I visited an integrator who is fitting out an assembly line at one customer's plant. They need a floor-standing pneumatic press and greasing station. An operator stands a plunger in it by hand; the station greases the plunger and presses its plastic collar home.

We build special-purpose machines and would make five of these a year, so no moulds or dies. Two fitters build it without a hoist: no single piece over 45 kg. Price aim: 35,000 euros.

The plunger is fixed: 138 mm high, foot 43 mm across with a 12.2 mm bore 16 mm deep underneath, body 17 mm, stem 8 mm. The collar, 16 mm across, is loaded 5 mm above its seat. Seated, its top is 98 mm above the foot's underside.

- Grease: up to 1.5 cm³ on the body at 65 mm height and again on the stem at 109 mm. It comes in 5 kg pails, kept in the station, and is fed at 15 bar.
- Collar: at least 250 N, never over 350 N, met at 60 mm/s or less. Full depth confirmed within 0.3 mm.
- The press tool must survive a 483 N jam on a badly loaded part.
- Machine time: 7 s at most.
- The operator opens and shuts nothing between parts. Hands are protected to ISO 13855.
- Rejects go into a closed space, apart from good parts.
- The plunger's foot stands 850 to 1,050 mm above the floor.
- Room: 1,000 wide, 700 deep, 2,000 mm high, closed up and with its hoses. Total mass 170 kg at most.
- A 300 N push at the top must not tip it. The site may drill its floor.
- Dry indoor hall, 6 bar shop air, 230 V, 120 W.

The integrator sets grease shots and pressing depth on site, and wants to hang his own brackets on the frame.

The designer's answer:

**What the plunger and the operator ask**

The collar needs 250 to 350 N and a gentle touch. The tool also has to take 483 N if something jams. The stem rises 40 mm above the seated collar, so it must pass through the tool. Grease goes on at 65 and 109 mm, and at the bottom of its stroke the tool's plate is 100 mm above the foot's underside. A fixed upper nozzle would be struck, so the nozzles have to withdraw before the press comes down.

**An open front, and the distance it costs**

A sliding guard would have to be opened for every part. Two-hand buttons protect only the person who holds them. I use a light curtain with a 600 mm high field, 50 mm in front of the posts.

The stopping time is estimated as curtain 9 + relay 5 + valve 20 + venting and coming to rest 32 = 66 ms. ISO 13855 then asks 2,000 mm/s × 0.066 s = 132 mm. With the curtain straight on the posts, its field would be 30 mm in front of them and the advanced greasing slide 137 mm behind it. That allows 68 ms, too thin a margin for hands, so 20 mm packers set the curtain forward. The plunger now stands 186 mm behind the field, the tool plate 160 mm and the slide 157 mm, which allows 157 / 2,000 = 78 ms.

The packers run the curtain's full height and shut the gap behind it. A folded hood on the lintel shuts the top. A nose on the table's front edge leaves 18 mm to the field, too little for a hand. The two conduits pass at the nose's ends, where openings of about 35 × 25 mm stay, over 200 mm from anything that moves. The button box is 90 mm deep, which brings the middles of both buttons 5 mm in front of the field.

**Frame and table**

A frame of 40 × 40 × 3 steel tube weighs 3.5 kg/m, and slotted 40 mm aluminium profile about 1.7 kg/m. Over 19.8 m of members the tube adds some 35 kg, which would carry the machine from an estimated 149 kg past 170 kg. It would also need welding and painting. Profile is sawn, drilled and tapped, and its slots take our panels and the integrator's brackets. This choice also serves the price.

The table is 618 × 480 × 20 mm chromed steel. With its cable holes but otherwise solid it weighs 45.6 kg, too much for two fitters. Two 10 mm deep pockets in the underside take out 7.2 kg and leave about 38 kg.

A 400 mm wide control cabinet beside the 700 mm frame would break the 1,000 mm width. Electrics, valves, grease pump and reject bin go in the bay under the table instead.

**Two cylinders in line for the collar**

A servo press costs several times what plain air cylinders do, and the price aim rules it out. One 25 mm cylinder gives enough force, but set at 50 mm/s, to stay safely under 60, its 150 mm take 3 s, and the cycle comes to 7.1 s. Switching throttles in mid-stroke leaves the contact speed to compressible air.

So I split the work:

- A 32 mm cylinder with 160 mm stroke brings the head down at 150 mm/s and stops on its own end cap, with the punch 10 mm above the collar's final height.
- A 25 mm cylinder with 20 mm stroke hangs below it and does the last 10 mm at 50 mm/s. At 6 bar it pushes 0.6 × 491 mm² = 295 N. It cannot lift the first cylinder, which holds down with 0.6 × 804 mm² = 483 N.

Raising the head and ram takes about 45 N, against 415 N of return thrust.

Both stages ride on one size 15 ball rail. The punch is 64 mm in front of the cylinders' axis, so a jam puts 483 × 0.064 = 31 N m on the lower carriage. Over half its 39 mm body that is a pair of 1.6 kN forces; the rail is rated at 11.4 kN.

The steel column is 70 × 32 mm. Its bending moment is 483 × 0.140 = 68 N m. Counting 30 mm of thickness behind the rail's groove, less two M6 holes and without the rear gusset, that gives 8 MPa. The 10 mm tool plate holds the punch 29 mm in front of the head block and sees 11 MPa.

A fine-thread stop bolt sets the depth, 1 mm a turn. A switch inside it reports when the hardened pad is within 0.2 mm.

**Greasing from a slanted slide**

One valve on a lift would need another axis and two shots in sequence. Two metering valves on one slide shoot together. Each has a 10 mm plunger with 26 mm stroke, which gives 2.04 cm³. Its 20 mm air piston pushes 188 N, or 24 bar on the grease.

The slide is a bought guided cylinder, 16 mm bore and 125 mm stroke, set at 30 degrees. As it retracts it also draws the valves 62 mm away from the operator. Bringing its 1.7 kg to 200 mm/s within 10 mm takes 3.4 N plus bush friction; it has 121 N.

Nozzles of 18 and 22.5 mm both stop 2.25 mm from the work. The stand shifts 3 mm either way to set that gap.

**How the pieces are made**

At five a year everything is cut from stock:

- Plates and blocks are milled from S235, or from 6061 for the sensor posts, the curtain's packers, the table's nose and where they ride on or carry the slide.
- Covers, hood, chute and sheet brackets are laser-cut, folded where needed with an inside radius of one thickness.
- Panes are routed polycarbonate.
- Nest and nozzles are turned from 303 stainless, the service prop from 6061, punch and stop pad from O1, then hardened.

Two dowels in two round holes would fight over the error in their spacing. In each separately machined pair, except the one that guides the slide's stand in a keyway, one hole is round and the other is a slot with 1 mm of straight, milled in the same set-up. It takes up 0.5 mm either way.

**Air, wiring and holding the load**

Cylinders, valves, rail, sensors, pump and safety relays are bought. Each port of the press and seating cylinders has a pilot check valve, so the head stays up when the air is dumped. The slide's speed is set in its valve's exhausts, not at the cylinder, so the flow ends as the valve shuts.

All 230 V gear but the mains lead sits in a closed IP65 box. The press's tubes run behind the column, and all tubes enter the bay through grommets in the table. The moving switch leads are clipped at the cylinder bracket, with a loop for the stroke.

Four photoelectric sensors check body, collar, stem and a part standing proud. Rejects go through a 60 × 170 mm slot in the lower door into a bin. Opening that door dumps the air.

**Assembly and service**

The lower frame's rails slide down the posts from the bottom upward, with the bay's equipment fitted between them, and the table follows. The press unit is built on a bench. Its column is shifted until a mandrel in the tool socket slides over the nest's peg; column and base are then drilled and reamed together. The unit drops onto two dowels in the table. Greasing unit, upper frame, door and covers follow. For service, hand releases on the check valves let out trapped air. The head can then drop or be driven down with 483 + 45 = 528 N, so a prop comes with the machine and is set first. It is a 30 mm bar, 232 mm long, that stands over the nest's peg and under the punch. It sees 1 MPa and lets the head down 36 mm at most. Between services it stands over a screw at the right of the table. A head that has stopped lower is sent up first, by the start button after a reset. One that will not rise is packed up from the nest before a release is touched.

**Check against the brief**

- Collar force: not shown yet. With the regulator at 6 bar, 295 N and about 26 N of head weight make 321 N, less friction, which may take 71 N at most. The limit of 350 N is reached at (350 − 26) / 491 mm² = 0.66 MPa, or 6.6 bar. At 7 bar it could reach 370 N, so the regulator must stay at 6. Before release the force under the punch has to be measured, also at the lowest pressure the shop air falls to. A collar left more than 10 mm high would meet the 483 N ram; the collar sensor must be set to refuse it.
- Contact speed: 50 mm/s as set; to be tested.
- Depth: the switch makes within 0.2 mm; to be tested on parts.
- 483 N jam: met, 11 MPa in the tool plate. A part caught under its front edge, 55 mm out, makes that 21 MPa; S235 yields at 235 MPa.
- Grease: 2.04 cm³ a shot at both heights, met for volume. That it crosses the 2.25 mm gap and clings is to be tested. The station presses first and greases once the head is up again. A punch that came down over a greased stem, with 0.25 mm a side, would leave at most π × 8.25 × 0.25 × 40 = 259 mm³ of the 1.5 cm³ there. The pump's 15 bar is to be set on site; its 5 kg pail stands with it in the bay. No sensor confirms that grease arrived, so an ungreased part could be shown as good. This stays open: the integrator must say whether he needs a grease sensor, which isn't in the model yet.
- Machine time: 6.8 s planned, of which 0.5 s draw the head up before the ram starts; to be tested.
- Nothing to open between parts: met.
- ISO 13855: to be tested. The stop must prove to be 78 ms or less, and the estimate is 66.
- Rejects: met, the 43 × 138 mm plunger passes the 60 × 170 mm slot into the bin behind the door.
- Foot height: met, 944 mm.
- Room: met, about 860 × 626 × 1,811 mm over gauge, floor lugs and roof hose, without the mains lead's tail.
- Mass: budgeted at 130 kg; the piece-by-piece estimate is 149 kg. To be weighed; both are under 170. Heaviest piece about 38 kg, met.
- Tipping: missed when loose; it goes at 149 × 9.81 × 0.22 / 1.75 = 184 N. Each foot has a lug for an M10 anchor, which the site must fit. At 300 N two feet then hold about 230 N of lift each, which their supplier has still to confirm. The anchor sits 60 mm outside the foot's middle and 16 mm from the lug's end, so prying loads it with about 230 × 76 / 16 = 1.1 kN; the site must choose it for that.
- Power: met, 1.75 A × 24 V = 42 W of load on a 120 W supply.
- No moulds or dies: met.
- Site setting and brackets: met, by the valves' rear screws, the stop bolt and the open slots.
- Price: not costed. Bought air drives, sawn profile and stock plate serve it. Parts and hours have to be added up against the 35,000 euros before release.

Replacing the tool plate or head block means using the mandrel again. I accept that in exchange for ordinary milling tolerances.

design.py (build123d, millimetres) builds the pieces and their assembly, and ends with product, the parts list, where each made piece names the folder of its shop programs. Part 1 of 5:

FILE: design.py
"""Pneumatic press and greasing station in an aluminium-profile cabinet.

x = 0 is the cabinet's middle, y = 0 its front face, z = 0 the floor.
"""
import math
from collections import defaultdict
from typing import NamedTuple

from build123d import *


# ---------------------------------------------------------------- sizes: cabinet
PROFILE, PROFILE_R, CORE = 40, 4, 6.8  # slot 8 profile on a 40 grid, core for M8
HALF = PROFILE / 2
SLOT_MOUTH, SLOT_LIP, SLOT_ROOM, SLOT_DEEP, SLOT_BEVEL = 8.2, 4.5, 16.4, 12.2, 2.2
VOID, VOID_R, PROFILE_WALL = 8.6, 2.4, 1.6
BEAM_H, BEAM_VOID = 80, (11, 24)
KEY_HOLE, END_THREAD = 7, 20  # way for the key to each end screw
SPAN_X, SPAN_Y = 620, 400  # between the posts
WIDTH, DEPTH = SPAN_X + 2 * PROFILE, SPAN_Y + 2 * PROFILE
POST_X, FRONT_Y, REAR_Y = SPAN_X / 2 + HALF, HALF, DEPTH - HALF
POST_Z, HEIGHT = 60, 1750
FOOT_M, FOOT_H, FOOT_STUD, FOOT_D, FOOT_THREAD, FOOT_BALL = 10, 31, 50, 80, 26, (15, 18)
FOOT_LUG, ANCHOR_OUT, ANCHOR_HOLE = (32, 4), 60, 11  # each foot is bolted to the floor by one M10 anchor of the site's
TABLE_Z, TABLE_T, TABLE_W, TABLE_EDGE, TABLE_SCREW_X = 900, 20, 618, 2, 253
TABLE_POCKETS, POCKET_DEEP, POCKET_R = {(-170, -95): (220, 180), (77, -40): (180, 290)}, 10, 16  # in the underside, from the table's middle
FRAME_Z = TABLE_Z - TABLE_T
BOTTOM_RAIL_Z, PLATE_RAIL_Z, TABLE_RAIL_Z, TOP_RAIL_Z = 110, 420, FRAME_Z - HALF, HEIGHT - HALF
FRONT_BEAM_Z, SILL_Z, REAR_BEAM_Z, LINTEL_Z, SHELF_Z = FRAME_Z - BEAM_H / 2, 925, 1372, 1523, 1572
SHELF_ARM, SHELF_RAIL, END_CAP_T = 207, 470, 4
SHELF_LEFT_X, SHELF_RIGHT_X = HALF - SPAN_X / 2, SHELF_ARM + HALF - SPAN_X / 2
CORNER, CORNER_H, CORNER_T, CORNER_HOLE = 40, 36, 5, 22
SILL_BLOCK, SILL_BLOCK_Y, SILL_BLOCK_HOLE = (16, 28, 42), (102, 394), 6
CLIP_Y = {-1: (105, 310), 1: (105, 355)}  # left sill, right sill
CONDUIT, CONDUIT_RISE = 21, 18
TIE, TIE_Z = (32, 26, 3.6), (1080, 1135, 1185, 1260, 1325, 1485, 1520)
STRAP, STRAP_HEAD = (2.5, 1), (3.6, 5, 4.7)
GROMMET = 50
RIGHT_GROMMET = (256, 405)
LEFT_GROMMET, PRESS_GROMMET = (-256, 405), (77, 390)
SPARE_HOLE = (-90, 323)
PROP, PROP_BORE, PROP_AT = (30, 232), (14, 13), (255, 150)  # goes over the nest's peg for service, and over a screw's head in the table between services
PANE_T, PANE_BITE, GASKET_SQUEEZE = 5, 10.5, 0.3
SIDE_PANE_T, SIDE_PANE_H, SIDE_PANE_Z, SIDE_PANE_SCREW_Z = 4, 866, 1312, 340
GUARD_T, GUARD_H, GUARD_Z, GUARD_SCREW_Z = 3, 330, 1561, 130  # clear pane over the rear beam
REAR_OPENING = (SPAN_X, REAR_BEAM_Z - BEAM_H / 2 - SILL_Z - HALF)
COVER_T, SHEET_T, DECK_T, SHEET_R = 1.5, 2, 3, 3
COVER_H, COVER_Z, COVER_INSET, COVER_SCREW_Z = 780, 485, 5, 285
FASCIA_H, FASCIA_Z, FASCIA_SCREW_Z = 206, 1643, 45
FLOOR = (616, 476)
FLOOR_Z = BOTTOM_RAIL_Z + HALF + DECK_T
SHELF, SHELF_Y = (242, 200), 300
SHELF_X, SHELF_TOP = (SHELF_LEFT_X + SHELF_RIGHT_X) / 2, SHELF_Z + HALF + DECK_T
DUCT, DUCT_PITCH, DUCT_SLOT, DUCT_WALL = (616, 30, 44), 10, 4, 1.5
CURTAIN, CURTAIN_CAP = 30, 46
CURTAIN_D, FIELD_Y, FIELD_H, FIELD_GAP = 40, -30, 600, 6  # the field runs through both end caps, from 6 over the table to past the lintel's edge
CURTAIN_L, CURTAIN_Z = FIELD_H - 2 * CURTAIN_CAP, TABLE_Z + FIELD_GAP + FIELD_H / 2
CURTAIN_PACK, HOOD_H, HOOD_GAP = 20, 30, 2  # the packers set the curtain, and its field, forward of the posts
TABLE_NOSE = (560, 32, TABLE_T)  # ends short of both conduits
LAMP_L, LAMP_X = 300, 120

# ---------------------------------------------------------------- sizes: air supply
AIR_BLOCK, AIR_PORT, AIR_FOOT_T = 40, 8, 3  # size 40 modules with push-in ports
G14, G14_PITCH, G14_L = 13.16, 1.337, 9  # G1/4 port
SERVICE_Y, SERVICE_Z, SERVICE_EARS = 260, 1650, (96, 20)  # outside the left pane
HANGER_W, HANGER_T, HANGER_LEGS, HANGER_X = 120, 3, (53, 130), -365  # the service bracket
ROOF_GROMMET, ROOF_HOLE = (-284, 170), 12
DUMP_Y, DUMP_RISE = SHELF_Y + 30, 60

# ---------------------------------------------------------------- sizes: door and button box
DOOR_W, DOOR_TOP = 614, 797
DOOR_H = 660
DOOR_Z, STILE_X = DOOR_TOP - DOOR_H / 2, DOOR_W / 2 - HALF
DOOR_OPENING = (DOOR_W - 2 * PROFILE, DOOR_H - 2 * PROFILE)
HINGE_H, HINGE_W, HINGE_T, HINGE_PITCH, HINGE_RISE = 48, 35, 8, 28, 254
HINGE_X, HINGE_HOLE = -(POST_X + STILE_X) / 2, (POST_X - STILE_X) / 2
HANDLE_PITCH, STRIKE_T, CATCH_PITCH = 120, 3.5, 28
REJECT_X, REJECT_Z, REJECT_SLOT = 135, 593, (170, 60)
CHUTE_W, CHUTE_D, CHUTE_H, CHUTE_FLANGE, CHUTE_T = 76, 56, 230, 22, 1
BOX_W, BOX_D, BOX_H, BOX_X, BOX_TOP = 136, 90, 68, -209, 878
BOX_TAB, BOX_GAP, BOX_INLET_Y = (100, 22), 0.3, -21
BOX_NOTCH = (SHEET_T + BOX_GAP, 5)  # the cheeks show at both ends of the front
GLAND_HOLE, GLAND_H, GLAND_THREAD_L = {16: 16.3, 25: 25.5}, {16: 22, 25: 28}, 9  # M16 and M25 x 1.5
STOP_X, START_X, BUTTON_Y = -229, -176, -55
BUTTON_HOLE, BUTTON_TRAVEL = 22.3, 4  # IEC 60947-5-1 panel hole
RESET_BOX, RESET_END, RESET_Z = (36, 46, 72), (30, 36, 18), 786
DOOR_SWITCH, DOOR_SWITCH_Z, DOOR_SWITCH_GAP = (70, 16, 44), 400, 3  # behind the stile, so that the magnet leaves it as the door opens
DOOR_MAGNET = (SLOT_MOUTH, 10, 30)

# ---------------------------------------------------------------- sizes: press
PRESS_X, WORK_Y, ROD_Y, COLUMN_Y = 77, 136, 200, 260
BASE, BASE_FRONT, BASE_INSET = (250, 225, 16), 92, 12
BASE_Y, BASE_TOP = BASE_FRONT + BASE[1] / 2, TABLE_Z + BASE[2]
COLUMN_W, COLUMN_H = 70, 520
COLUMN_T = 32
COLUMN_MID, COLUMN_BACK, COLUMN_TOP = COLUMN_Y + COLUMN_T / 2, COLUMN_Y + COLUMN_T, BASE_TOP + COLUMN_H
GUSSET_T, GUSSET_D, GUSSET_H, GUSSET_KNEE, GUSSET_TIP = 20, 25, 280, 220, 8
BRACKET_T, BRACKET_NOSE, BRACKET_CORNER = 16, 30, 6
PRESS_STROKE, HEAD_TRAVEL = 160, 150  # the cylinder's stroke; the head's way down to its stop bolt
ISO_E, ISO_CAP, ISO_TG, ISO_COLLAR, ISO_WH, ISO_AM = 45, 26, 32.5, 30, 26, 22  # ISO 15552, bore 32
ISO_BODY, BORE, ROD, ROD_THREAD = 94 + PRESS_STROKE, 32, 12, 10
ISO_RECESS = (21, 3, 2)  # in the edges of the caps
G18, G18_PITCH = 9.73, 0.907  # G1/8 port
CYLINDER_Z = COLUMN_TOP + BRACKET_T
JOINT_D, JOINT_L, JOINT_FLANGE, JOINT_PITCH = 24, 30, (52, 28, 6), 40
JOINT_DEEP, FLANGED_DEEP = 14, 9  # threads for the rods; the seating rod is screwed home
COUPLING_Z, COUPLING_W, COUPLING_T, COUPLING_NOSE = 1378, 56, 8, 25
SEAT_BORE, SEAT_STROKE = 25, 20  # 295 N against the 483 N that hold the ram down
SEAT_E, SEAT_BODY, SEAT_TG, SEAT_WH, SEAT_AM, SEAT_PORT, SEAT_ROD, SEAT_THREAD = 40, 39 + SEAT_STROKE, 26, 6, 16, 6, 10, 8  # ISO 21287, bore 25
SEAT_RESERVE = PRESS_STROKE - HEAD_TRAVEL  # stroke that is left when the head meets its stop
RAIL_W, RAIL_H, RAIL_PITCH, RAIL_L, RAIL_Z = 15, 15, 60, 380, 1210  # ISO 12090 size 15
CARRIAGE_H, CARRIAGE_W, CARRIAGE_L, CARRIAGE_PITCH = 28, 34, 61.4, 26
REGISTER = 2  # depth of the grooves that locate the rail in the column and the plates on their carriages
REGISTER_PLAY = 0.2  # rail and carriages are pushed against their grooves' left flanks as they are tightened; the right flanks stand clear
RAIL_Y = COLUMN_Y + REGISTER
CARRIAGE_Y, UPPER_CARRIAGE_Z, LOWER_CARRIAGE_Z = RAIL_Y - CARRIAGE_H, 1358, 1269  # 7.6 between them with the head drawn up
PLATE_T, SADDLE_T, SLIDE_PLATE_H = 10, 12, 50
HEAD_Z, HEAD_PLATE_W, HEAD_PLATE_H, HEAD_BLOCK = 1204, 44, 88, (60, 57, 46)
HEAD_BACK = CARRIAGE_Y - SADDLE_T
HEAD_FRONT, HEAD_TOP = HEAD_BACK - HEAD_BLOCK[1], HEAD_Z + HEAD_BLOCK[2]
HOLDER, HOLDER_PITCH = (75, 12, 25), 40
TOOL_NOSE, TOOL_CORNER = 26, 14
TOOL_TAIL, TOOL_Z = 104, HEAD_Z - PLATE_T
SOCKET, PUNCH_D, PUNCH_LIP, PUNCH_BORE, PUNCH_LEAD, SLIP = 12, 20, 2, 8.5, 1, 0.03  # tool socket 12 H7
PAD_D, PAD_T, PAD_PIN, PAD_PIN_L, PAD_TIGHT, PAD_Y = 12, 3, 6, 8, 0.03, 229
STOP_BLOCK, STOP_BOLT_L, STOP_BOLT_HEAD = (44, 42, 20), 40, 5
STOP_BLOCK_TOP = RAIL_Z - RAIL_L / 2
FIXTURE, TRAY, TRAY_T, TRAY_PITCH = (140, 80, 13), (148, 100, 13), 1, 116
TRAY_RELIEF = 3  # open corners
TRAY_Z = BASE_TOP + FIXTURE[2]
NEST_D, NEST_H, NEST_EDGE = 52, 14, 2
NEST_SPIGOT, NEST_SPIGOT_L, NEST_PEG, NEST_PEG_L, NEST_PCD = 16, 10, 12, 12, 34
NEST_LAND, NEST_TIP = 2, 8  # the peg tapers above a short land, so that a part set down aslant slides home
WORK_Z = TRAY_Z + TRAY_T + NEST_H
WORK_H, WORK_CONE, COLLAR_H, STEM_D, STEM_TOP = 90, 52, 8, 8, 138
TUBE_CLIP_R, TUBE_CLIP_T, TUBE_CLIP_W, TUBE_CLIP_FOOT = 8, 1.2, 10, 16
LEAD_CLIP_R = 2.2  # grips the four cores of the seating switches
TUBE_CLIP_AT = [(184, 1444), (284, 1380), (280, 1185)]  # y, z: switch leads, press tubes, seating tubes
EDGE = 1  # chamfer on plates and blocks
DOWEL, DOWEL_L = 6, 20
DOWEL_SIZES = {"Dowel": (DOWEL, DOWEL_L), "Small dowel": (4, 10)}
DOWEL_SLOT, DOWEL_SLOT_PLAY = 1, 0.05  # a dowel's slot: the straight between its round ends, and its width over the dowel's

# ---------------------------------------------------------------- sizes: sensors
# The lower left sensor sees the body. The upper left one looks 3.5 over the stem's tip, and bars the start if a part stands proud.
LEFT_POST, LEFT_POST_AT = (20, 16, 190), (-11, 246)
FLAT_SENSOR, FLAT_SENSOR_AT, FLAT_SENSOR_AIM, FLAT_SENSOR_Z = (38, 40, 15), (11, 222), -52.5, (1007, 1078)
FLAT_SENSOR_HOLES = [(6, -2), (-4, 10)]
SENSOR_T, SENSOR_LEG, POST_PITCH = 3, 42, 11
SENSOR_SLOT, SENSOR_SLOT_DROP = (23.5, 4.5), 25  # sets each beam 4 up or down
SENSOR_SEAT = [(9, -8), (9, -34), (16, -38), (28, -20), (15, 4), (9, 8)]  # the bracket's level leg
# The lower right sensor looks up at the collar. The upper right one, behind the post on a slanted seat, looks down at the stem.
RIGHT_POST, RIGHT_POST_AT, RIGHT_POST_AIM = (20, 10, 206), (186, 250), 222.5
SLIM_SENSOR, SLIM_SENSOR_OUT, SLIM_SENSOR_HOLE = (18, 11, 32), 9, (-5, 12.5)
SLIM_SENSOR_Z = {1: 1009, -1: 1104}  # before the post, behind it
SLIM_TILT, SLIM_TOE, SLIM_SEAT_L, SLIM_SET = 11.5, 7, 58, 2  # an oblong upper hole sets each spot 6 up or down
DISTRIBUTOR, DISTRIBUTOR_Z = (30, 18, 130), 1350

# ---------------------------------------------------------------- sizes: greasing unit
SLIDE_AT, SLIDE_ANGLE, SLIDE_STROKE = (-121, 244), -30, 125
GUIDED, GUIDED_GAP, GUIDED_PLATE = (40 + SLIDE_STROKE, 64, 33), 8, (10, 62, 25)
GUIDED_BORE, GUIDE_ROD, GUIDE_PITCH = 16, 10, 46
GUIDED_PORTS, GUIDED_PLUG, GUIDED_PORT_Z = (-157, -62), -95, 8
STAND_L, STAND_W, STAND_H, STAND_WEB, STAND_FOOT, STAND_U = 90, 70, 41, 32, 8, -85
STAND_PITCH, STAND_SET, KEYWAY = (36, 56), 6, (DOWEL + DOWEL_SLOT_PLAY, DOWEL_L / 2 + 1)  # the stand slides on two dowels to set the nozzles' gap
GUIDED_PITCH, WASHER = (70, 24), (6.4, 12, 1.6)
SLIDE_Z = TABLE_Z + STAND_H + GUIDED[2] / 2
ADAPTER, ADAPTER_Z, ADAPTER_PITCH = (16, 75, 38), 944, 54
ADAPTER_U = GUIDED_GAP + GUIDED_PLATE[0] + ADAPTER[0] / 2
LEDGE_Z, LEDGE_T, LEDGE_BACK = ADAPTER_Z + ADAPTER[2], 8, 228
LEDGE_TOP = LEDGE_Z + LEDGE_T
VALVE, VALVE_BODY, VALVE_HEAD, VALVE_X, VALVE_Z = 28, 84, 28, -88, (1009, 1053)
VALVE_Y = WORK_Y - SLIDE_STROKE * math.sin(math.radians(SLIDE_ANGLE))
VALVE_HOLE_X, VALVE_HOLE_Z = -14.5, 10
VALVE_PORTS, VALVE_INLET = (-78, -48), 14
DOSE_BORE, DOSE_PLUNGER, DOSE_STROKE = 20, 10, 26  # 2 cm3 a shot
VALVE_PLATE, VALVE_PLATE_X, FITTING_HOLE = (64, 10, 77), -126, 13  # it is the clamp screw's fixed jaw
VALVE_PLATE_Y, UPRIGHT_X = VALVE_Y + (VALVE + VALVE_PLATE[1]) / 2, VALVE_PLATE_X - 5
CLAMP, CLAMP_X, CLAMP_GAP = (40, 14, 38), -151, 0.5
CLAMP_Y = VALVE_Y - VALVE / 2 - CLAMP_GAP - CLAMP[1] / 2
LINK = (30, 10, 32)
NOZZLE_L, NOZZLE_D, NOZZLE_COLLAR, NOZZLE_COLLAR_L, NOZZLE_AF = 18, 5, 10, 5, 8
LONG_NOZZLE_L = 22.5  # both tips stop 2.25 from the work: the lower from its body, the upper from its stem
NOZZLE_THREAD, NOZZLE_THREAD_L, NOZZLE_RELIEF, NOZZLE_BORE = 6, 7, (4.6, 2), 2.5

# ---------------------------------------------------------------- sizes: bay
CONTROL_PLATE, CONTROL_Z, CONTROL_Y = (560, 476), 640, DEPTH - PROFILE - DECK_T
ENCLOSURE, ENCLOSURE_LID, ENCLOSURE_WALL, ENCLOSURE_R = (400, 300, 112), 20, 3, 8  # the control box
ENCLOSURE_X, ENCLOSURE_Z = (WIDTH - ENCLOSURE[0]) / 2 - 1, 645  # its right wall lies behind a window in the cover
PILLAR_PITCH, BOSS_PITCH, BOSS_H = (382, 282), 364, 8
DIN_L, DIN_Y, DIN_Z = 380, CONTROL_Y - ENCLOSURE_WALL - BOSS_H, 620  # EN 60715 rail 35 x 7.5
MODULE_H = 90
MODULES = {"Terminals": (16, 80, 48), "Controller": (123, 130, 75), "Curtain relay": (202, 23, 100), "Safety relay": (227, 23, 100),
           "Breaker": (259, 36, 70), "Power supply": (302, 40, 110)}  # x, width, depth
MANIFOLD, MANIFOLD_X, MANIFOLD_Z, STATION_PITCH = (150, 40, 60), -175, 630, 20
PUMP_AT, BIN, BIN_Y, BIN_FLARE = (-140, 200), (140, 160, 200), 128, 6.5
BIN_GUIDE, BIN_GUIDE_OUT, BIN_GUIDE_HOLES = (110, 26, 30), 4.5, (80, 17)  # behind and beside the bin, 1 clear of its wall
ISOLATOR_Y, ISOLATOR_Z, GLAND_Z, PLUG_D = 381, 750, 690, 37
WINDOW, WINDOW_Z = (56, 110), 723
LUG_T = 1
CONTACT_WASHER = (5.3, 16, 1.2)  # bridges the slot under the frame's earth lug, and bites through the anodising

UP, DOWN, LEFT, RIGHT, FRONT, BACK = (0, 0, 1), (0, 0, -1), (-1, 0, 0), (1, 0, 0), (0, -1, 0), (0, 1, 0)
ON = (Align.CENTER, Align.CENTER, Align.MIN)
UNDER = (Align.CENTER, Align.CENTER, Align.MAX)
BEFORE = (Align.CENTER, Align.MAX, Align.CENTER)
BEHIND = (Align.CENTER, Align.MIN, Align.CENTER)
SIDES = (-1, 1)

# ---------------------------------------------------------------- screws and their holes
PITCH = {3: 0.5, 4: 0.7, 5: 0.8, 6: 1, 8: 1.25, 10: 1.5}
CLEARANCE = {3: 3.4, 4: 4.5, 5: 5.5, 6: 6.6, 8: 9}
COUNTERBORE = {3: 6.5, 4: 8, 5: 10, 6: 11, 8: 14}
STANDARD = {"Cap": "ISO4762", "Button": "ISO7380", "Sunk": "ISO10642", "Set": "ISO4026", "Hex": "ISO4017"}
HEADS = {  # diameter, height, key
    "Cap": {3: (5.5, 3, 2.5), 4: (7, 4, 3), 5: (8.5, 5, 4), 6: (10, 6, 5), 8: (13, 8, 6)},
    "Button": {3: (5.7, 1.65, 2), 4: (7.6, 2.2, 2.5), 5: (9.5, 2.75, 3), 6: (10.5, 3.3, 4), 8: (14, 4.4, 5)},
    "Sunk": {5: (11.2, 3.1, 3)},
    "Set": {5: (5, 0, 2.5)},
    "Hex": {6: (10, 4, 10)},
}
DRILL_POINT = 140


class Holes(NamedTuple):
    """Like holes: their mouths, the way in, and how they are finished (drill, tap, ream, mill or slot); a slot runs along lengthwise."""
    mouths: list
    way: Vector
    d: float
    depth: float
    kind: str = "drill"
    blind: bool = False
    pitch: float = 0
    counterbore: tuple = ()
    lengthwise: Vector = Vector()

    @property
    def pilot(self):
        return {"tap": round(self.d - self.pitch + 0.01, 1), "ream": self.d - (0.1 if self.d <= DOWEL else 0.2)}.get(self.kind, self.d)

    @property
    def pilot_depth(self):
        return self.depth + self.blind * (math.ceil(3 * self.pitch) if self.kind == "tap" else 1)

    def within(self, place):
        back = place.inverse()
        return self._replace(mouths=[point(back, p) for p in self.mouths], way=heading(back, self.way), lengthwise=heading(back, self.lengthwise))


class Screws(NamedTuple):
    """Like screws: where they enter the clamped pieces, the way in, the thickness clamped, and how deep the heads lie."""
    kind: str
    m: int
    length: int
    mouths: list
    way: tuple
    grip: float
    sunk: float = 0

    def at(self, depth):
        return [Vector(p) + Vector(self.way) * depth for p in self.mouths]

    def clear(self):
        return Holes(self.at(0), Vector(self.way), CLEARANCE[self.m], self.grip, counterbore=(COUNTERBORE[self.m], self.sunk) if self.sunk else ())

    def tapped(self, through=0):
        depth = through or math.ceil(self.length + self.sunk - self.grip + 1.5 * PITCH[self.m])
        return Holes(self.at(self.grip), Vector(self.way), self.m, depth, "tap", not through, PITCH[self.m])


class Dowels(NamedTuple):
    """Dowels m6 in H7 holes or in slots, half on each side of a joint face; way points into the piece that they are driven into, which is side 1."""
    middles: list
    way: tuple
    name: str = "Dowel"

    def blind(self, side=1):
        d, length = DOWEL_SIZES[self.name]
        return Holes(self.middles, Vector(self.way) * side, d, length / 2 + 1, "ream", True)

    def through(self, thickness, side=-1):
        return Holes(self.middles, Vector(self.way) * side, DOWEL_SIZES[self.name][0], thickness, "ream")

    def only(self, k, side=1):
        """One dowel of the pair, driven into that side."""
        return self._replace(middles=[self.middles[k]], way=Vector(self.way) * side)


def point(place, p):
    return (place * Pos(*Vector(p))).position


def heading(place, way):
    return point(place, way) - place.position


def facing(at, way, x=None):
    return Plane(Vector(at), x_dir=x, z_dir=Vector(way)).location


def pair(pitch, y, z, x=PRESS_X):
    return [(x + s * pitch / 2, y, z) for s in SIDES]


def four(pitch_x, pitch_y, y, z, x=PRESS_X):
    return [p for s in SIDES for p in pair(pitch_x, y + s * pitch_y / 2, z, x)]


def panel_screws(mouths, way, grip):
    return Screws("Button", 5, 12, mouths, way, grip)


SLIDE = Pos(*SLIDE_AT, 0) * Rot(0, 0, SLIDE_ANGLE)  # x along the stroke, from the guided cylinder's front face
SLIDE_WAY = heading(SLIDE, RIGHT)
AIM = Pos(*RIGHT_POST_AT, 0) * Rot(0, 0, RIGHT_POST_AIM)  # x from the right sensor post to the workpiece
SLIM_SEATS = {side: Pos(-RIGHT_POST[0] / 2, side * RIGHT_POST[1] / 2) * Rot(0, 0, toe) for side, toe in ((1, 0), (-1, SLIM_TOE))}  # on the post, from its rear edge
SLIM_SENSORS = {side: AIM * SLIM_SEATS[side] * Pos(RIGHT_POST[0] / 2 + SLIM_SENSOR_OUT, side * SLIM_SENSOR[1] / 2, z) * Rot(0, -side * SLIM_TILT, 0) for side, z in SLIM_SENSOR_Z.items()}
FLAT_SENSORS = [Pos(*FLAT_SENSOR_AT, z) * Rot(0, 0, FLAT_SENSOR_AIM) for z in FLAT_SENSOR_Z]
SENSOR_BRACKETS = [Pos(LEFT_POST_AT[0] + LEFT_POST[0] / 2, LEFT_POST_AT[1], z) for z in FLAT_SENSOR_Z]
TUBE_CLIPS = [facing((PRESS_X + COLUMN_W / 2, *at), RIGHT, foot) for at, foot in zip(TUBE_CLIP_AT, (BACK, FRONT, DOWN))]
EARTH_LUGS = {"frame": facing((-120, REAR_Y, PLATE_RAIL_Z - HALF - CONTACT_WASHER[2]), DOWN, FRONT), "table": facing((-250, 300, FRAME_Z), DOWN, BACK),
              "right cover": facing((WIDTH / 2, 300, 380), LEFT, BACK), "rear cover": facing((150, DEPTH, 300), FRONT, LEFT)}
SILL_BLOCK_X = (SPAN_X - SILL_BLOCK[0]) / 2
BIN_GUIDES = [Pos(REJECT_X, BIN_Y, FLOOR_Z) * Rot(0, 0, turn) * Pos(0, across / 2 + BIN_GUIDE_OUT) for turn, across in ((0, BIN[1]), (90, BIN[0]), (-90, BIN[0]))]
SERVICE = Pos(HANGER_X - AIR_FOOT_T - AIR_BLOCK / 2, SERVICE_Y, SERVICE_Z) * Rot(0, 0, -90)  # x along the flow


def on_slide(points):
    return [point(SLIDE, p) for p in points]


def on_wall(out, y, along_wall):
    """On the control box's wall that looks this way; along_wall is z on its sides, and x on its top and bottom."""
    x, z = (ENCLOSURE_X + out[0] * ENCLOSURE[0] / 2, along_wall) if out[0] else (along_wall, ENCLOSURE_Z + out[2] * ENCLOSURE[1] / 2)
    return facing((x, y, z), out, BACK)


ISOLATOR = on_wall(RIGHT, ISOLATOR_Y, ISOLATOR_Z)
ENTRIES = {  # into the control box: gland, thread, place
    "mains": ("Mains gland", 16, on_wall(RIGHT, ISOLATOR_Y, GLAND_Z)),
    "distributor": ("Cable gland", 16, on_wall(UP, 372, 220)),
    "valves": ("Cable gland", 16, on_wall(LEFT, 412, 700)),
    "buttons": ("Straight conduit gland", 25, on_wall(LEFT, 401, 533)),
    "reset": ("Straight conduit gland", 25, on_wall(UP, 407, 246)),
    "cabinet": ("Multiple gland", 25, on_wall(LEFT, 355, 720)),
    "sensors": ("Multiple gland", 25, on_wall(LEFT, 385, 755)),
    "bay": ("Multiple gland", 25, on_wall(DOWN, 395, 25)),
}


TABLE_SCREWS = Screws("Cap", 8, 20, four(2 * TABLE_SCREW_X, REAR_Y - FRONT_Y, DEPTH / 2, TABLE_Z, 0), DOWN, TABLE_T, 11)
BLOCK_SCREWS = Screws("Cap", 6, 45, [(s * SILL_BLOCK_X, y - SILL_BLOCK_HOLE, TABLE_Z + SILL_BLOCK[2]) for s in SIDES for y in SILL_BLOCK_Y], DOWN, SILL_BLOCK[2], 7)
SILL_SCREWS = {s: Screws("Button", 5, 25, [(s * (SPAN_X / 2 - SILL_BLOCK[0]), y + SILL_BLOCK_HOLE, SILL_Z) for y in SILL_BLOCK_Y], (s, 0, 0), SILL_BLOCK[0]) for s in SIDES}
BASE_SCREWS = Screws("Cap", 8, 20, four(BASE[0] - 2 * BASE_INSET, BASE[1] - 2 * BASE_INSET, BASE_Y, BASE_TOP), DOWN, BASE[2], 8.5)
CYLINDER_SCREWS = Screws("Cap", 6, 30, four(ISO_TG, ISO_TG, ROD_Y, COLUMN_TOP), UP, BRACKET_T)
SEAT_SCREWS = Screws("Cap", 5, 16, four(SEAT_TG, SEAT_TG, ROD_Y, COUPLING_Z + COUPLING_T), DOWN, COUPLING_T)
FLANGE_SCREWS = Screws("Cap", 5, 16, pair(JOINT_PITCH, ROD_Y, HEAD_TOP + JOINT_FLANGE[2]), DOWN, JOINT_FLANGE[2])
HOLDER_SCREWS = Screws("Cap", 6, 16, pair(HOLDER_PITCH, HEAD_FRONT - HOLDER[1], HEAD_Z + HOLDER[2] / 2), BACK, HOLDER[1], 6.5)
STOP_SCREWS = Screws("Cap", 6, 45, pair(26, COLUMN_Y - STOP_BLOCK[1], STOP_BLOCK_TOP - STOP_BLOCK[2] / 2), BACK, STOP_BLOCK[1], 6.5)
TRAY_SCREWS = Screws("Button", 6, 25, pair(TRAY_PITCH, WORK_Y, TRAY_Z + TRAY_T), DOWN, TRAY_T + FIXTURE[2])
UPPER_SCREWS, LOWER_SCREWS = (Screws("Cap", 4, 12, [p for s in SIDES for p in pair(CARRIAGE_PITCH, HEAD_BACK, z + s * CARRIAGE_PITCH / 2)], BACK, SADDLE_T, 4.5) for z in (UPPER_CARRIAGE_Z, LOWER_CARRIAGE_Z))
STAND_SCREWS = Screws("Hex", 6, 20, on_slide(four(*STAND_PITCH, 0, TABLE_Z + STAND_FOOT + WASHER[2], STAND_U)), DOWN, STAND_FOOT + WASHER[2])
ADAPTER_SCREWS = Screws("Cap", 5, 16, on_slide([(ADAPTER_U + ADAPTER[0] / 2, s * ADAPTER_PITCH / 2, SLIDE_Z) for s in SIDES]), -SLIDE_WAY, ADAPTER[0], 8)
HINGE_SCREWS = {x: Screws("Cap", 5, 12, [(x, -HINGE_T, DOOR_Z + a * HINGE_RISE + b * HINGE_PITCH / 2) for a in SIDES for b in SIDES], BACK, HINGE_T, 5) for x in (-POST_X, -STILE_X)}
SLIM_SCREWS = {side: Screws("Cap", 3, 16, [point(at, (SLIM_SENSOR_HOLE[0], side * SLIM_SENSOR[1] / 2, s * SLIM_SENSOR_HOLE[1])) for s in SIDES], heading(at, (0, -side, 0)), SLIM_SENSOR[1]) for side, at in SLIM_SENSORS.items()}
OUTER_VALVE_SCREWS = Screws("Cap", 3, 35, [(VALVE_X + VALVE_HOLE_X, VALVE_Y - VALVE / 2, z + s * VALVE_HOLE_Z) for s, z in zip(SIDES, VALVE_Z)], BACK, VALVE)

# Screws and dowels of the press and the greasing unit
FOOT_SCREWS = Screws("Cap", 8, 20, four(48, 16, COLUMN_MID, TABLE_Z), UP, BASE[2], 8.5)
TOP_SCREWS = FOOT_SCREWS._replace(mouths=[(x, y, CYLINDER_Z) for x, y, _ in FOOT_SCREWS.mouths], way=DOWN, grip=BRACKET_T)
FOOT_DOWELS, TOP_DOWELS = (Dowels([(PRESS_X + 10 * s, COLUMN_MID + 6 * s, z) for s in SIDES], way) for z, way in ((BASE_TOP, UP), (COLUMN_TOP, DOWN)))
BASE_DOWELS = Dowels(pair(BASE[0] - 2 * BASE_INSET, BASE_Y, TABLE_Z), DOWN)
GUSSET_SCREWS = Screws("Cap", 8, 20, [(PRESS_X, COLUMN_BACK + GUSSET_D, BASE_TOP + 24 + k * RAIL_PITCH) for k in range(4)], FRONT, GUSSET_D, 17)
RAIL_SCREWS = Screws("Cap", 4, 16, [(PRESS_X, RAIL_Y - RAIL_H, RAIL_Z + k * RAIL_PITCH) for k in range(-3, 4)], BACK, RAIL_H, 5.3)
COUPLING_SCREWS = Screws("Cap", 5, 16, pair(44, CARRIAGE_Y - SADDLE_T / 2, COUPLING_Z + COUPLING_T), DOWN, COUPLING_T)
HEAD_SCREWS = Screws("Cap", 6, 16, [p for rise in (10, 34) for p in pair(21, CARRIAGE_Y, HEAD_Z + rise)], FRONT, SADDLE_T, 6.5)
HEAD_DOWELS = Dowels([(PRESS_X, HEAD_BACK, z) for _, _, z in HEAD_SCREWS.mouths[::2]], FRONT)
TOOL_SCREWS = Screws("Cap", 6, 16, pair(18, HEAD_FRONT + 10, TOOL_Z) + pair(42, HEAD_FRONT + 28, TOOL_Z), UP, PLATE_T, 6.5)
TOOL_DOWELS = Dowels(pair(18, HEAD_FRONT + 28, HEAD_Z), UP)
PUNCH_SCREW = Screws("Set", 5, 10, [(PRESS_X - (SOCKET - SLIP) / 2 - 10, WORK_Y, TOOL_Z + PLATE_T / 2)], RIGHT, 0)
NEST_SCREWS = Screws("Cap", 5, 16, [point(Pos(PRESS_X, WORK_Y, BASE_TOP) * Rot(0, 0, a), (0, NEST_PCD / 2, 0)) for a in (0, 120, 240)], UP, FIXTURE[2] + TRAY_T, 5.5)
FIXTURE_DOWELS = Dowels([(PRESS_X + 45 * s, WORK_Y + 25 * s, BASE_TOP) for s in SIDES], DOWN)
LEFT_POST_SCREWS, RIGHT_POST_SCREWS = (Screws("Cap", 4, 16, [point(at, p) for p in pair(POST_PITCH, 0, TABLE_Z, 0)], UP, BASE[2], 8.5) for at in (Pos(*LEFT_POST_AT), AIM))
LEG_SCREWS = [Screws("Button", 4, 10, [point(at, (SENSOR_T, 0, s * POST_PITCH / 2 - SENSOR_SLOT_DROP)) for s in SIDES], LEFT, SENSOR_T) for at in SENSOR_BRACKETS]
FLAT_SCREWS = [Screws("Button", 3, 10, [point(at, (u, v, -SENSOR_T)) for u, v in FLAT_SENSOR_HOLES], UP, SENSOR_T) for at in FLAT_SENSORS]
DISTRIBUTOR_SCREWS = Screws("Cap", 4, 16, [(PRESS_X, COLUMN_BACK + DISTRIBUTOR[1], DISTRIBUTOR_Z + 58 * s) for s in SIDES], FRONT, DISTRIBUTOR[1], 8)
BRACKET_CLIP_SCREW, COLUMN_CLIP_SCREWS = (Screws("Button", 4, 8, [point(at, (TUBE_CLIP_FOOT, 0, TUBE_CLIP_T)) for at in clips], LEFT, TUBE_CLIP_T) for clips in (TUBE_CLIPS[:1], TUBE_CLIPS[1:]))
STAND_DOWELS = Dowels(on_slide(pair(GUIDED_PITCH[0], 0, TABLE_Z, STAND_U)), DOWN)
GUIDED_SCREWS = Screws("Cap", 4, 40, on_slide(four(*GUIDED_PITCH, 0, SLIDE_Z + GUIDED[2] / 2, STAND_U)), DOWN, GUIDED[2], 4.5)
GUIDED_DOWELS = Dowels(on_slide(pair(GUIDED_PITCH[0], 0, TABLE_Z + STAND_H, STAND_U)), DOWN, "Small dowel")
ADAPTER_DOWELS = Dowels(on_slide([(ADAPTER_U - ADAPTER[0] / 2, 14 * s, SLIDE_Z) for s in SIDES]), SLIDE_WAY, "Small dowel")
LEDGE_SCREWS = Screws("Cap", 4, 12, on_slide([(ADAPTER_U, 29 * s, LEDGE_TOP) for s in SIDES]), DOWN, LEDGE_T, 4.5)
LEDGE_DOWELS = Dowels(on_slide([(ADAPTER_U, v, LEDGE_Z) for v in (-6, 20)]), DOWN, "Small dowel")
UPRIGHT_SCREWS = Screws("Cap", 4, 12, pair(40, VALVE_PLATE_Y, LEDGE_Z, UPRIGHT_X), UP, LEDGE_T, 4.5)
UPRIGHT_DOWELS = Dowels(pair(24, VALVE_PLATE_Y, LEDGE_TOP, UPRIGHT_X), UP, "Small dowel")
CLAMP_SCREWS = Screws("Cap", 4, 12, pair(24, CLAMP_Y, LEDGE_Z, CLAMP_X), UP, LEDGE_T, 4.5)
LINK_Z = sum(VALVE_Z) / 2
VALVE_SCREWS = Screws("Cap", 3, 40, [(VALVE_X + VALVE_HOLE_X, VALVE_Y + VALVE / 2 + VALVE_PLATE[1], z - s * VALVE_HOLE_Z) for s, z in zip(SIDES, VALVE_Z)], FRONT, VALVE + VALVE_PLATE[1], 3)

# Screws of the cabinet and the bay
FLOOR_SCREWS = panel_screws(four(500, REAR_Y - FRONT_Y, DEPTH / 2, FLOOR_Z, 0), DOWN, DECK_T)
ROOF_SCREWS = panel_screws(four(500, REAR_Y - FRONT_Y, DEPTH / 2, HEIGHT + COVER_T, 0), DOWN, COVER_T)
SIDE_SCREWS = {s: panel_screws([(s * (WIDTH / 2 + COVER_T), y, COVER_Z + k * COVER_SCREW_Z) for y in (FRONT_Y, REAR_Y) for k in SIDES], (-s, 0, 0), COVER_T) for s in SIDES}
PANE_SCREWS = {s: panel_screws([(s * (WIDTH / 2 + SIDE_PANE_T), y, SIDE_PANE_Z + k * SIDE_PANE_SCREW_Z) for y in (FRONT_Y, REAR_Y) for k in (-1, 0, 1)], (-s, 0, 0), SIDE_PANE_T) for s in SIDES}
REAR_SCREWS = panel_screws([p for k in SIDES for p in pair(2 * POST_X, DEPTH + COVER_T, COVER_Z + k * COVER_SCREW_Z, 0)], FRONT, COVER_T)
GUARD_SCREWS = panel_screws([p for k in SIDES for p in pair(2 * POST_X, DEPTH + GUARD_T, GUARD_Z + k * GUARD_SCREW_Z, 0)], FRONT, GUARD_T)
FASCIA_SCREWS = panel_screws([p for k in SIDES for p in pair(2 * POST_X, -COVER_T, FASCIA_Z + k * FASCIA_SCREW_Z, 0)], BACK, COVER_T)
SHELF_SCREWS = panel_screws(four(SHELF_ARM, SHELF[1] - PROFILE, SHELF_Y, SHELF_TOP, SHELF_X), DOWN, DECK_T)
END_CAP_SCREW = Screws("Button", 8, 20, [(SHELF_RIGHT_X, SHELF_RAIL + END_CAP_T, SHELF_Z)], FRONT, END_CAP_T)
CONTROL_SCREWS = panel_screws([p for z in (PLATE_RAIL_Z, TABLE_RAIL_Z) for p in pair(400, CONTROL_Y, z, 0)], BACK, DECK_T)
CLIP_SCREWS = Screws("Button", 5, 12, [(s * POST_X, y, SILL_Z + HALF + 33) for s in SIDES for y in CLIP_Y[s]], DOWN, 33, 30)
DUCT_SCREWS = panel_screws(pair(500, PROFILE + DUCT_WALL, LINTEL_Z, 0), FRONT, DUCT_WALL)
LAMP_SCREWS = panel_screws(pair(LAMP_L + 20, FRONT_Y, HEIGHT - PROFILE - 2, LAMP_X), UP, 2)
CURTAIN_SCREWS = Screws("Cap", 5, 35, [p for k in SIDES for p in pair(2 * POST_X, -CURTAIN_PACK - CURTAIN_D, CURTAIN_Z + k * (CURTAIN_L + CURTAIN_CAP) / 2, 0)], BACK, CURTAIN_PACK + CURTAIN_D, CURTAIN_D - 6)
HOOD_SCREWS = panel_screws(pair(500, -SHEET_T, LINTEL_Z, 0), BACK, SHEET_T)
NOSE_SCREWS = Screws("Cap", 5, 16, pair(400, -TABLE_NOSE[1], TABLE_Z - TABLE_T / 2, 0), BACK, TABLE_NOSE[1], TABLE_NOSE[1] - 6)
PROP_SCREW = Screws("Cap", 8, 20, [(*PROP_AT, TABLE_Z)], DOWN, 0)
RESET_SCREWS = Screws("Cap", 5, 16, [(POST_X, -RESET_BOX[1], RESET_Z + 25 * s) for s in SIDES], BACK, RESET_BOX[1], RESET_BOX[1] - 6)
SWITCH_SCREWS = Screws("Cap", 5, 16, [(POST_X, PROFILE + DOOR_SWITCH[1], DOOR_SWITCH_Z + s * CATCH_PITCH / 2) for s in SIDES], FRONT, DOOR_SWITCH[1], DOOR_SWITCH[1] - 6)
HANDLE_SCREWS = Screws("Cap", 5, 16, [(STILE_X, -PROFILE, DOOR_Z + s * HANDLE_PITCH / 2) for s in SIDES], BACK, PROFILE, 34)
CATCH_SCREWS = panel_screws([(POST_X, PROFILE + 3, DOOR_Z + s * CATCH_PITCH / 2) for s in SIDES], FRONT, 3)
STRIKE_SCREW = Screws("Sunk", 5, 12, [(STILE_X, PROFILE + STRIKE_T, DOOR_Z)], FRONT, STRIKE_T)
BOX_SCREWS = panel_screws(pair(100, -SHEET_T, FRONT_BEAM_Z, BOX_X), BACK, SHEET_T)
LID_SCREWS = Screws("Button", 4, 8, pair(80, 7 - BOX_TAB[1], BOX_TOP - BOX_H, BOX_X), UP, 2 * SHEET_T)
CHUTE_SCREWS = Screws("Button", 4, 10, [p for drop in (20, 100) for p in pair(CHUTE_W + CHUTE_FLANGE, FRONT_Y - PANE_T / 2, REJECT_Z - drop, REJECT_X)], BACK, PANE_T + CHUTE_T)
ENCLOSURE_SCREWS = panel_screws([p for s in SIDES for p in pair(240, CONTROL_Y - ENCLOSURE_WALL, ENCLOSURE_Z + 125 * s, ENCLOSURE_X)], BACK, ENCLOSURE_WALL + DECK_T)
PILLAR_SCREWS = Screws("Cap", 4, 16, [p for s in SIDES for p in pair(PILLAR_PITCH[0], CONTROL_Y - ENCLOSURE[2] - ENCLOSURE_LID, ENCLOSURE_Z + s * PILLAR_PITCH[1] / 2, ENCLOSURE_X)], BACK, ENCLOSURE_LID, 12)
DIN_SCREWS = Screws("Button", 4, 8, pair(BOSS_PITCH, DIN_Y - 1, DIN_Z, ENCLOSURE_X), BACK, 1)
MANIFOLD_SCREWS = Screws("Cap", 4, 16, pair(MANIFOLD[0] - 14, CONTROL_Y - MANIFOLD[1], MANIFOLD_Z, MANIFOLD_X), BACK, MANIFOLD[1] + DECK_T, 31)
PUMP_SCREWS = Screws("Cap", 5, 16, four(220, 200, PUMP_AT[1], FLOOR_Z + 5, PUMP_AT[0]), DOWN, 5 + DECK_T)
BIN_SCREWS = [panel_screws([point(at, p) for p in pair(*BIN_GUIDE_HOLES, DECK_T, 0)], DOWN, 2 * DECK_T) for at in BIN_GUIDES]
FRAME_EARTH_SCREW, TABLE_EARTH_SCREW = (Screws("Button", 5, length, [point(EARTH_LUGS[on], (0, 0, LUG_T))], UP, grip)
                                        for on, length, grip in (("frame", 12, LUG_T + CONTACT_WASHER[2]), ("table", 8, LUG_T)))
RIGHT_EARTH_SCREW, REAR_EARTH_SCREW = (Screws("Button", 5, 8, [point(EARTH_LUGS[on], (0, 0, -COVER_T))], heading(EARTH_LUGS[on], UP), COVER_T + LUG_T) for on in ("right cover", "rear cover"))
DUMP_SCREWS = panel_screws(pair(60, DUMP_Y + 42, SHELF_TOP + AIR_FOOT_T, SHELF_X), DOWN, AIR_FOOT_T + DECK_T)
HANGER_SCREWS = Screws("Cap", 5, 16, [(-POST_X, SERVICE_Y + s * SERVICE_EARS[0] / 2, HEIGHT + COVER_T + HANGER_T) for s in SIDES], DOWN, HANGER_T + COVER_T)
SERVICE_SCREWS = panel_screws([point(SERVICE, p) for p in pair(SERVICE_EARS[0], AIR_BLOCK / 2, SERVICE_EARS[1], 0)], RIGHT, AIR_FOOT_T + HANGER_T)

# ---------------------------------------------------------------- where each single piece has its origin
FACING_FRONT, FACING_RIGHT = Rot(90, 0, 0), Plane.YZ.location  # a flat piece stood upright
AT = {
    "Table": Pos(0, DEPTH / 2, FRAME_Z),
    "Sill block": Pos(-SILL_BLOCK_X, SILL_BLOCK_Y[0], TABLE_Z),
    "Base plate": Pos(PRESS_X, BASE_Y, TABLE_Z),
    "Column": Pos(PRESS_X, COLUMN_MID, BASE_TOP),
    "Gusset": Pos(PRESS_X, COLUMN_BACK, BASE_TOP),
    "Cylinder bracket": Pos(PRESS_X, ROD_Y, COLUMN_TOP),
    "Coupling plate": Pos(PRESS_X, ROD_Y, COUPLING_Z),
    "Slide plate": Pos(PRESS_X, HEAD_BACK, COUPLING_Z - SLIDE_PLATE_H),
    "Head plate": Pos(PRESS_X, HEAD_BACK, HEAD_Z),
    "Head block": Pos(PRESS_X, HEAD_BACK - HEAD_BLOCK[1] / 2, HEAD_Z),
    "Tool holder": Pos(PRESS_X, HEAD_FRONT - HOLDER[1] / 2, HEAD_Z),
    "Tool plate": Pos(PRESS_X, WORK_Y, TOOL_Z),
    "Stop block": Pos(PRESS_X, COLUMN_Y - STOP_BLOCK[1] / 2, STOP_BLOCK_TOP - STOP_BLOCK[2]),
    "Fixture plate": Pos(PRESS_X, WORK_Y, BASE_TOP),
    "Tray": Pos(PRESS_X, WORK_Y, TRAY_Z),
    "Nest": Pos(PRESS_X, WORK_Y, TRAY_Z + TRAY_T),
    "Left sensor post": Pos(*LEFT_POST_AT, BASE_TOP),
    "Right sensor post": AIM * Pos(0, 0, BASE_TOP),
    "Sensor bracket": SENSOR_BRACKETS[0],
    "Slide stand": SLIDE * Pos(STAND_U, 0, TABLE_Z),
    "Slide adapter": SLIDE * Pos(ADAPTER_U, 0, ADAPTER_Z),
    "Valve ledge": Pos(VALVE_X, VALVE_Y, LEDGE_Z),
    "Valve plate": Pos(VALVE_PLATE_X, VALVE_PLATE_Y, LEDGE_TOP),
    "Clamp block": Pos(CLAMP_X, CLAMP_Y, LEDGE_TOP),
    "Link block": Pos(VALVE_X + VALVE_HOLE_X, VALVE_Y - (VALVE + LINK[1]) / 2, LINK_Z - LINK[2] / 2),
    "Bay floor": Pos(0, DEPTH / 2, FLOOR_Z - DECK_T),
    "Roof": Pos(0, DEPTH / 2, HEIGHT),
    "Shelf": Pos(SHELF_X, SHELF_Y, SHELF_TOP - DECK_T),
    "Left cover": Pos(-WIDTH / 2 - COVER_T, DEPTH / 2, COVER_Z) * FACING_RIGHT,
    "Right cover": Pos(WIDTH / 2, DEPTH / 2, COVER_Z) * FACING_RIGHT,
    "Side pane": Pos(WIDTH / 2, DEPTH / 2, SIDE_PANE_Z) * FACING_RIGHT,
    "Rear cover": Pos(0, DEPTH + COVER_T, COVER_Z) * FACING_FRONT,
    "Rear guard": Pos(0, DEPTH + GUARD_T, GUARD_Z) * FACING_FRONT,
    "Curtain packer": Pos(POST_X, -CURTAIN_PACK / 2, CURTAIN_Z - FIELD_H / 2),
    "Curtain hood": Pos(0, 0, CURTAIN_Z + FIELD_H / 2 + HOOD_GAP),
    "Table nose": Pos(0, -TABLE_NOSE[1] / 2, FRAME_Z),
    "Service prop": Pos(*PROP_AT, TABLE_Z),
    "Service bracket": Pos(HANGER_X, SERVICE_Y, HEIGHT + COVER_T + HANGER_T),
    "Bin guide": BIN_GUIDES[0],

    "Fascia": Pos(0, 0, FASCIA_Z) * FACING_FRONT,
    "Control plate": Pos(0, CONTROL_Y + DECK_T, CONTROL_Z) * FACING_FRONT,
    "Door pane": Pos(0, FRONT_Y + PANE_T / 2, DOOR_Z) * FACING_FRONT,
    "Reject chute": Pos(REJECT_X, FRONT_Y + PANE_T / 2, REJECT_Z),
    "Button box": Pos(BOX_X, 0, BOX_TOP - BOX_H / 2),
    "Button box back": Pos(BOX_X, 0, BOX_TOP - BOX_H / 2),
    "Guide rail": Pos(PRESS_X, RAIL_Y, RAIL_Z),
    "Stop bolt": Pos(PRESS_X, PAD_Y, TOOL_Z - PAD_T - HEAD_TRAVEL),
    "Guided cylinder": SLIDE * Pos(0, 0, SLIDE_Z),
    "Guided rods": SLIDE * Pos(0, 0, SLIDE_Z),
    "Sensor distributor": Pos(PRESS_X, COLUMN_BACK, DISTRIBUTOR_Z),
    "Cable duct": Pos(0, PROFILE, LINTEL_Z),
    "Lamp": Pos(LAMP_X, FRONT_Y, HEIGHT - PROFILE),
    "Reset box": Pos(POST_X, 0, RESET_Z),
    "Door switch": Pos(POST_X, PROFILE, DOOR_SWITCH_Z),
    "Door handle": Pos(STILE_X, 0, DOOR_Z),
    "Magnetic catch": Pos(POST_X, PROFILE, DOOR_Z),
    "Control box": Pos(ENCLOSURE_X, CONTROL_Y, ENCLOSURE_Z) * FACING_FRONT,
    "Control box lid": facing((ENCLOSURE_X, CONTROL_Y - ENCLOSURE[2] - ENCLOSURE_LID, ENCLOSURE_Z), BACK, RIGHT),
    "DIN rail": Pos(ENCLOSURE_X, DIN_Y, DIN_Z),
    "Valve manifold": Pos(MANIFOLD_X, CONTROL_Y, MANIFOLD_Z),
    "Grease pump": Pos(*PUMP_AT, FLOOR_Z),
    "Air service unit": SERVICE,
    "Air inlet": SERVICE * facing((-AIR_BLOCK, 0, 0), LEFT),
    "Roof grommet": Pos(*ROOF_GROMMET, HEIGHT + COVER_T),
    "Dump valve": Pos(SHELF_X, DUMP_Y, SHELF_TOP),
    "Mains plug": Pos(150, DEPTH + 90, PLUG_D / 2) * Rot(0, -90, 0),
}
BOX_INLET_AT = (BOX_X - BOX_W / 2, BOX_INLET_Y, BOX_TOP - BOX_H / 2)


def first(holes):
    return holes._replace(mouths=holes.mouths[:1])


def hole_and_slot(holes):
    """For a pair of dowels: the first one's hole locates; the second one's slot points at it, stops the turning and takes up the error in their distance."""
    hole, slot = (Vector(p) for p in holes.mouths)
    return first(holes), holes._replace(mouths=[slot], d=holes.d + DOWEL_SLOT_PLAY, kind="slot", lengthwise=(slot - hole).normalized())


def layer(holes, start, thickness):
    """The part of clearance holes that lies in one piece of a stack."""
    return holes._replace(mouths=[Vector(p) + holes.way * start for p in holes.mouths], depth=thickness, counterbore=() if start else holes.counterbore)
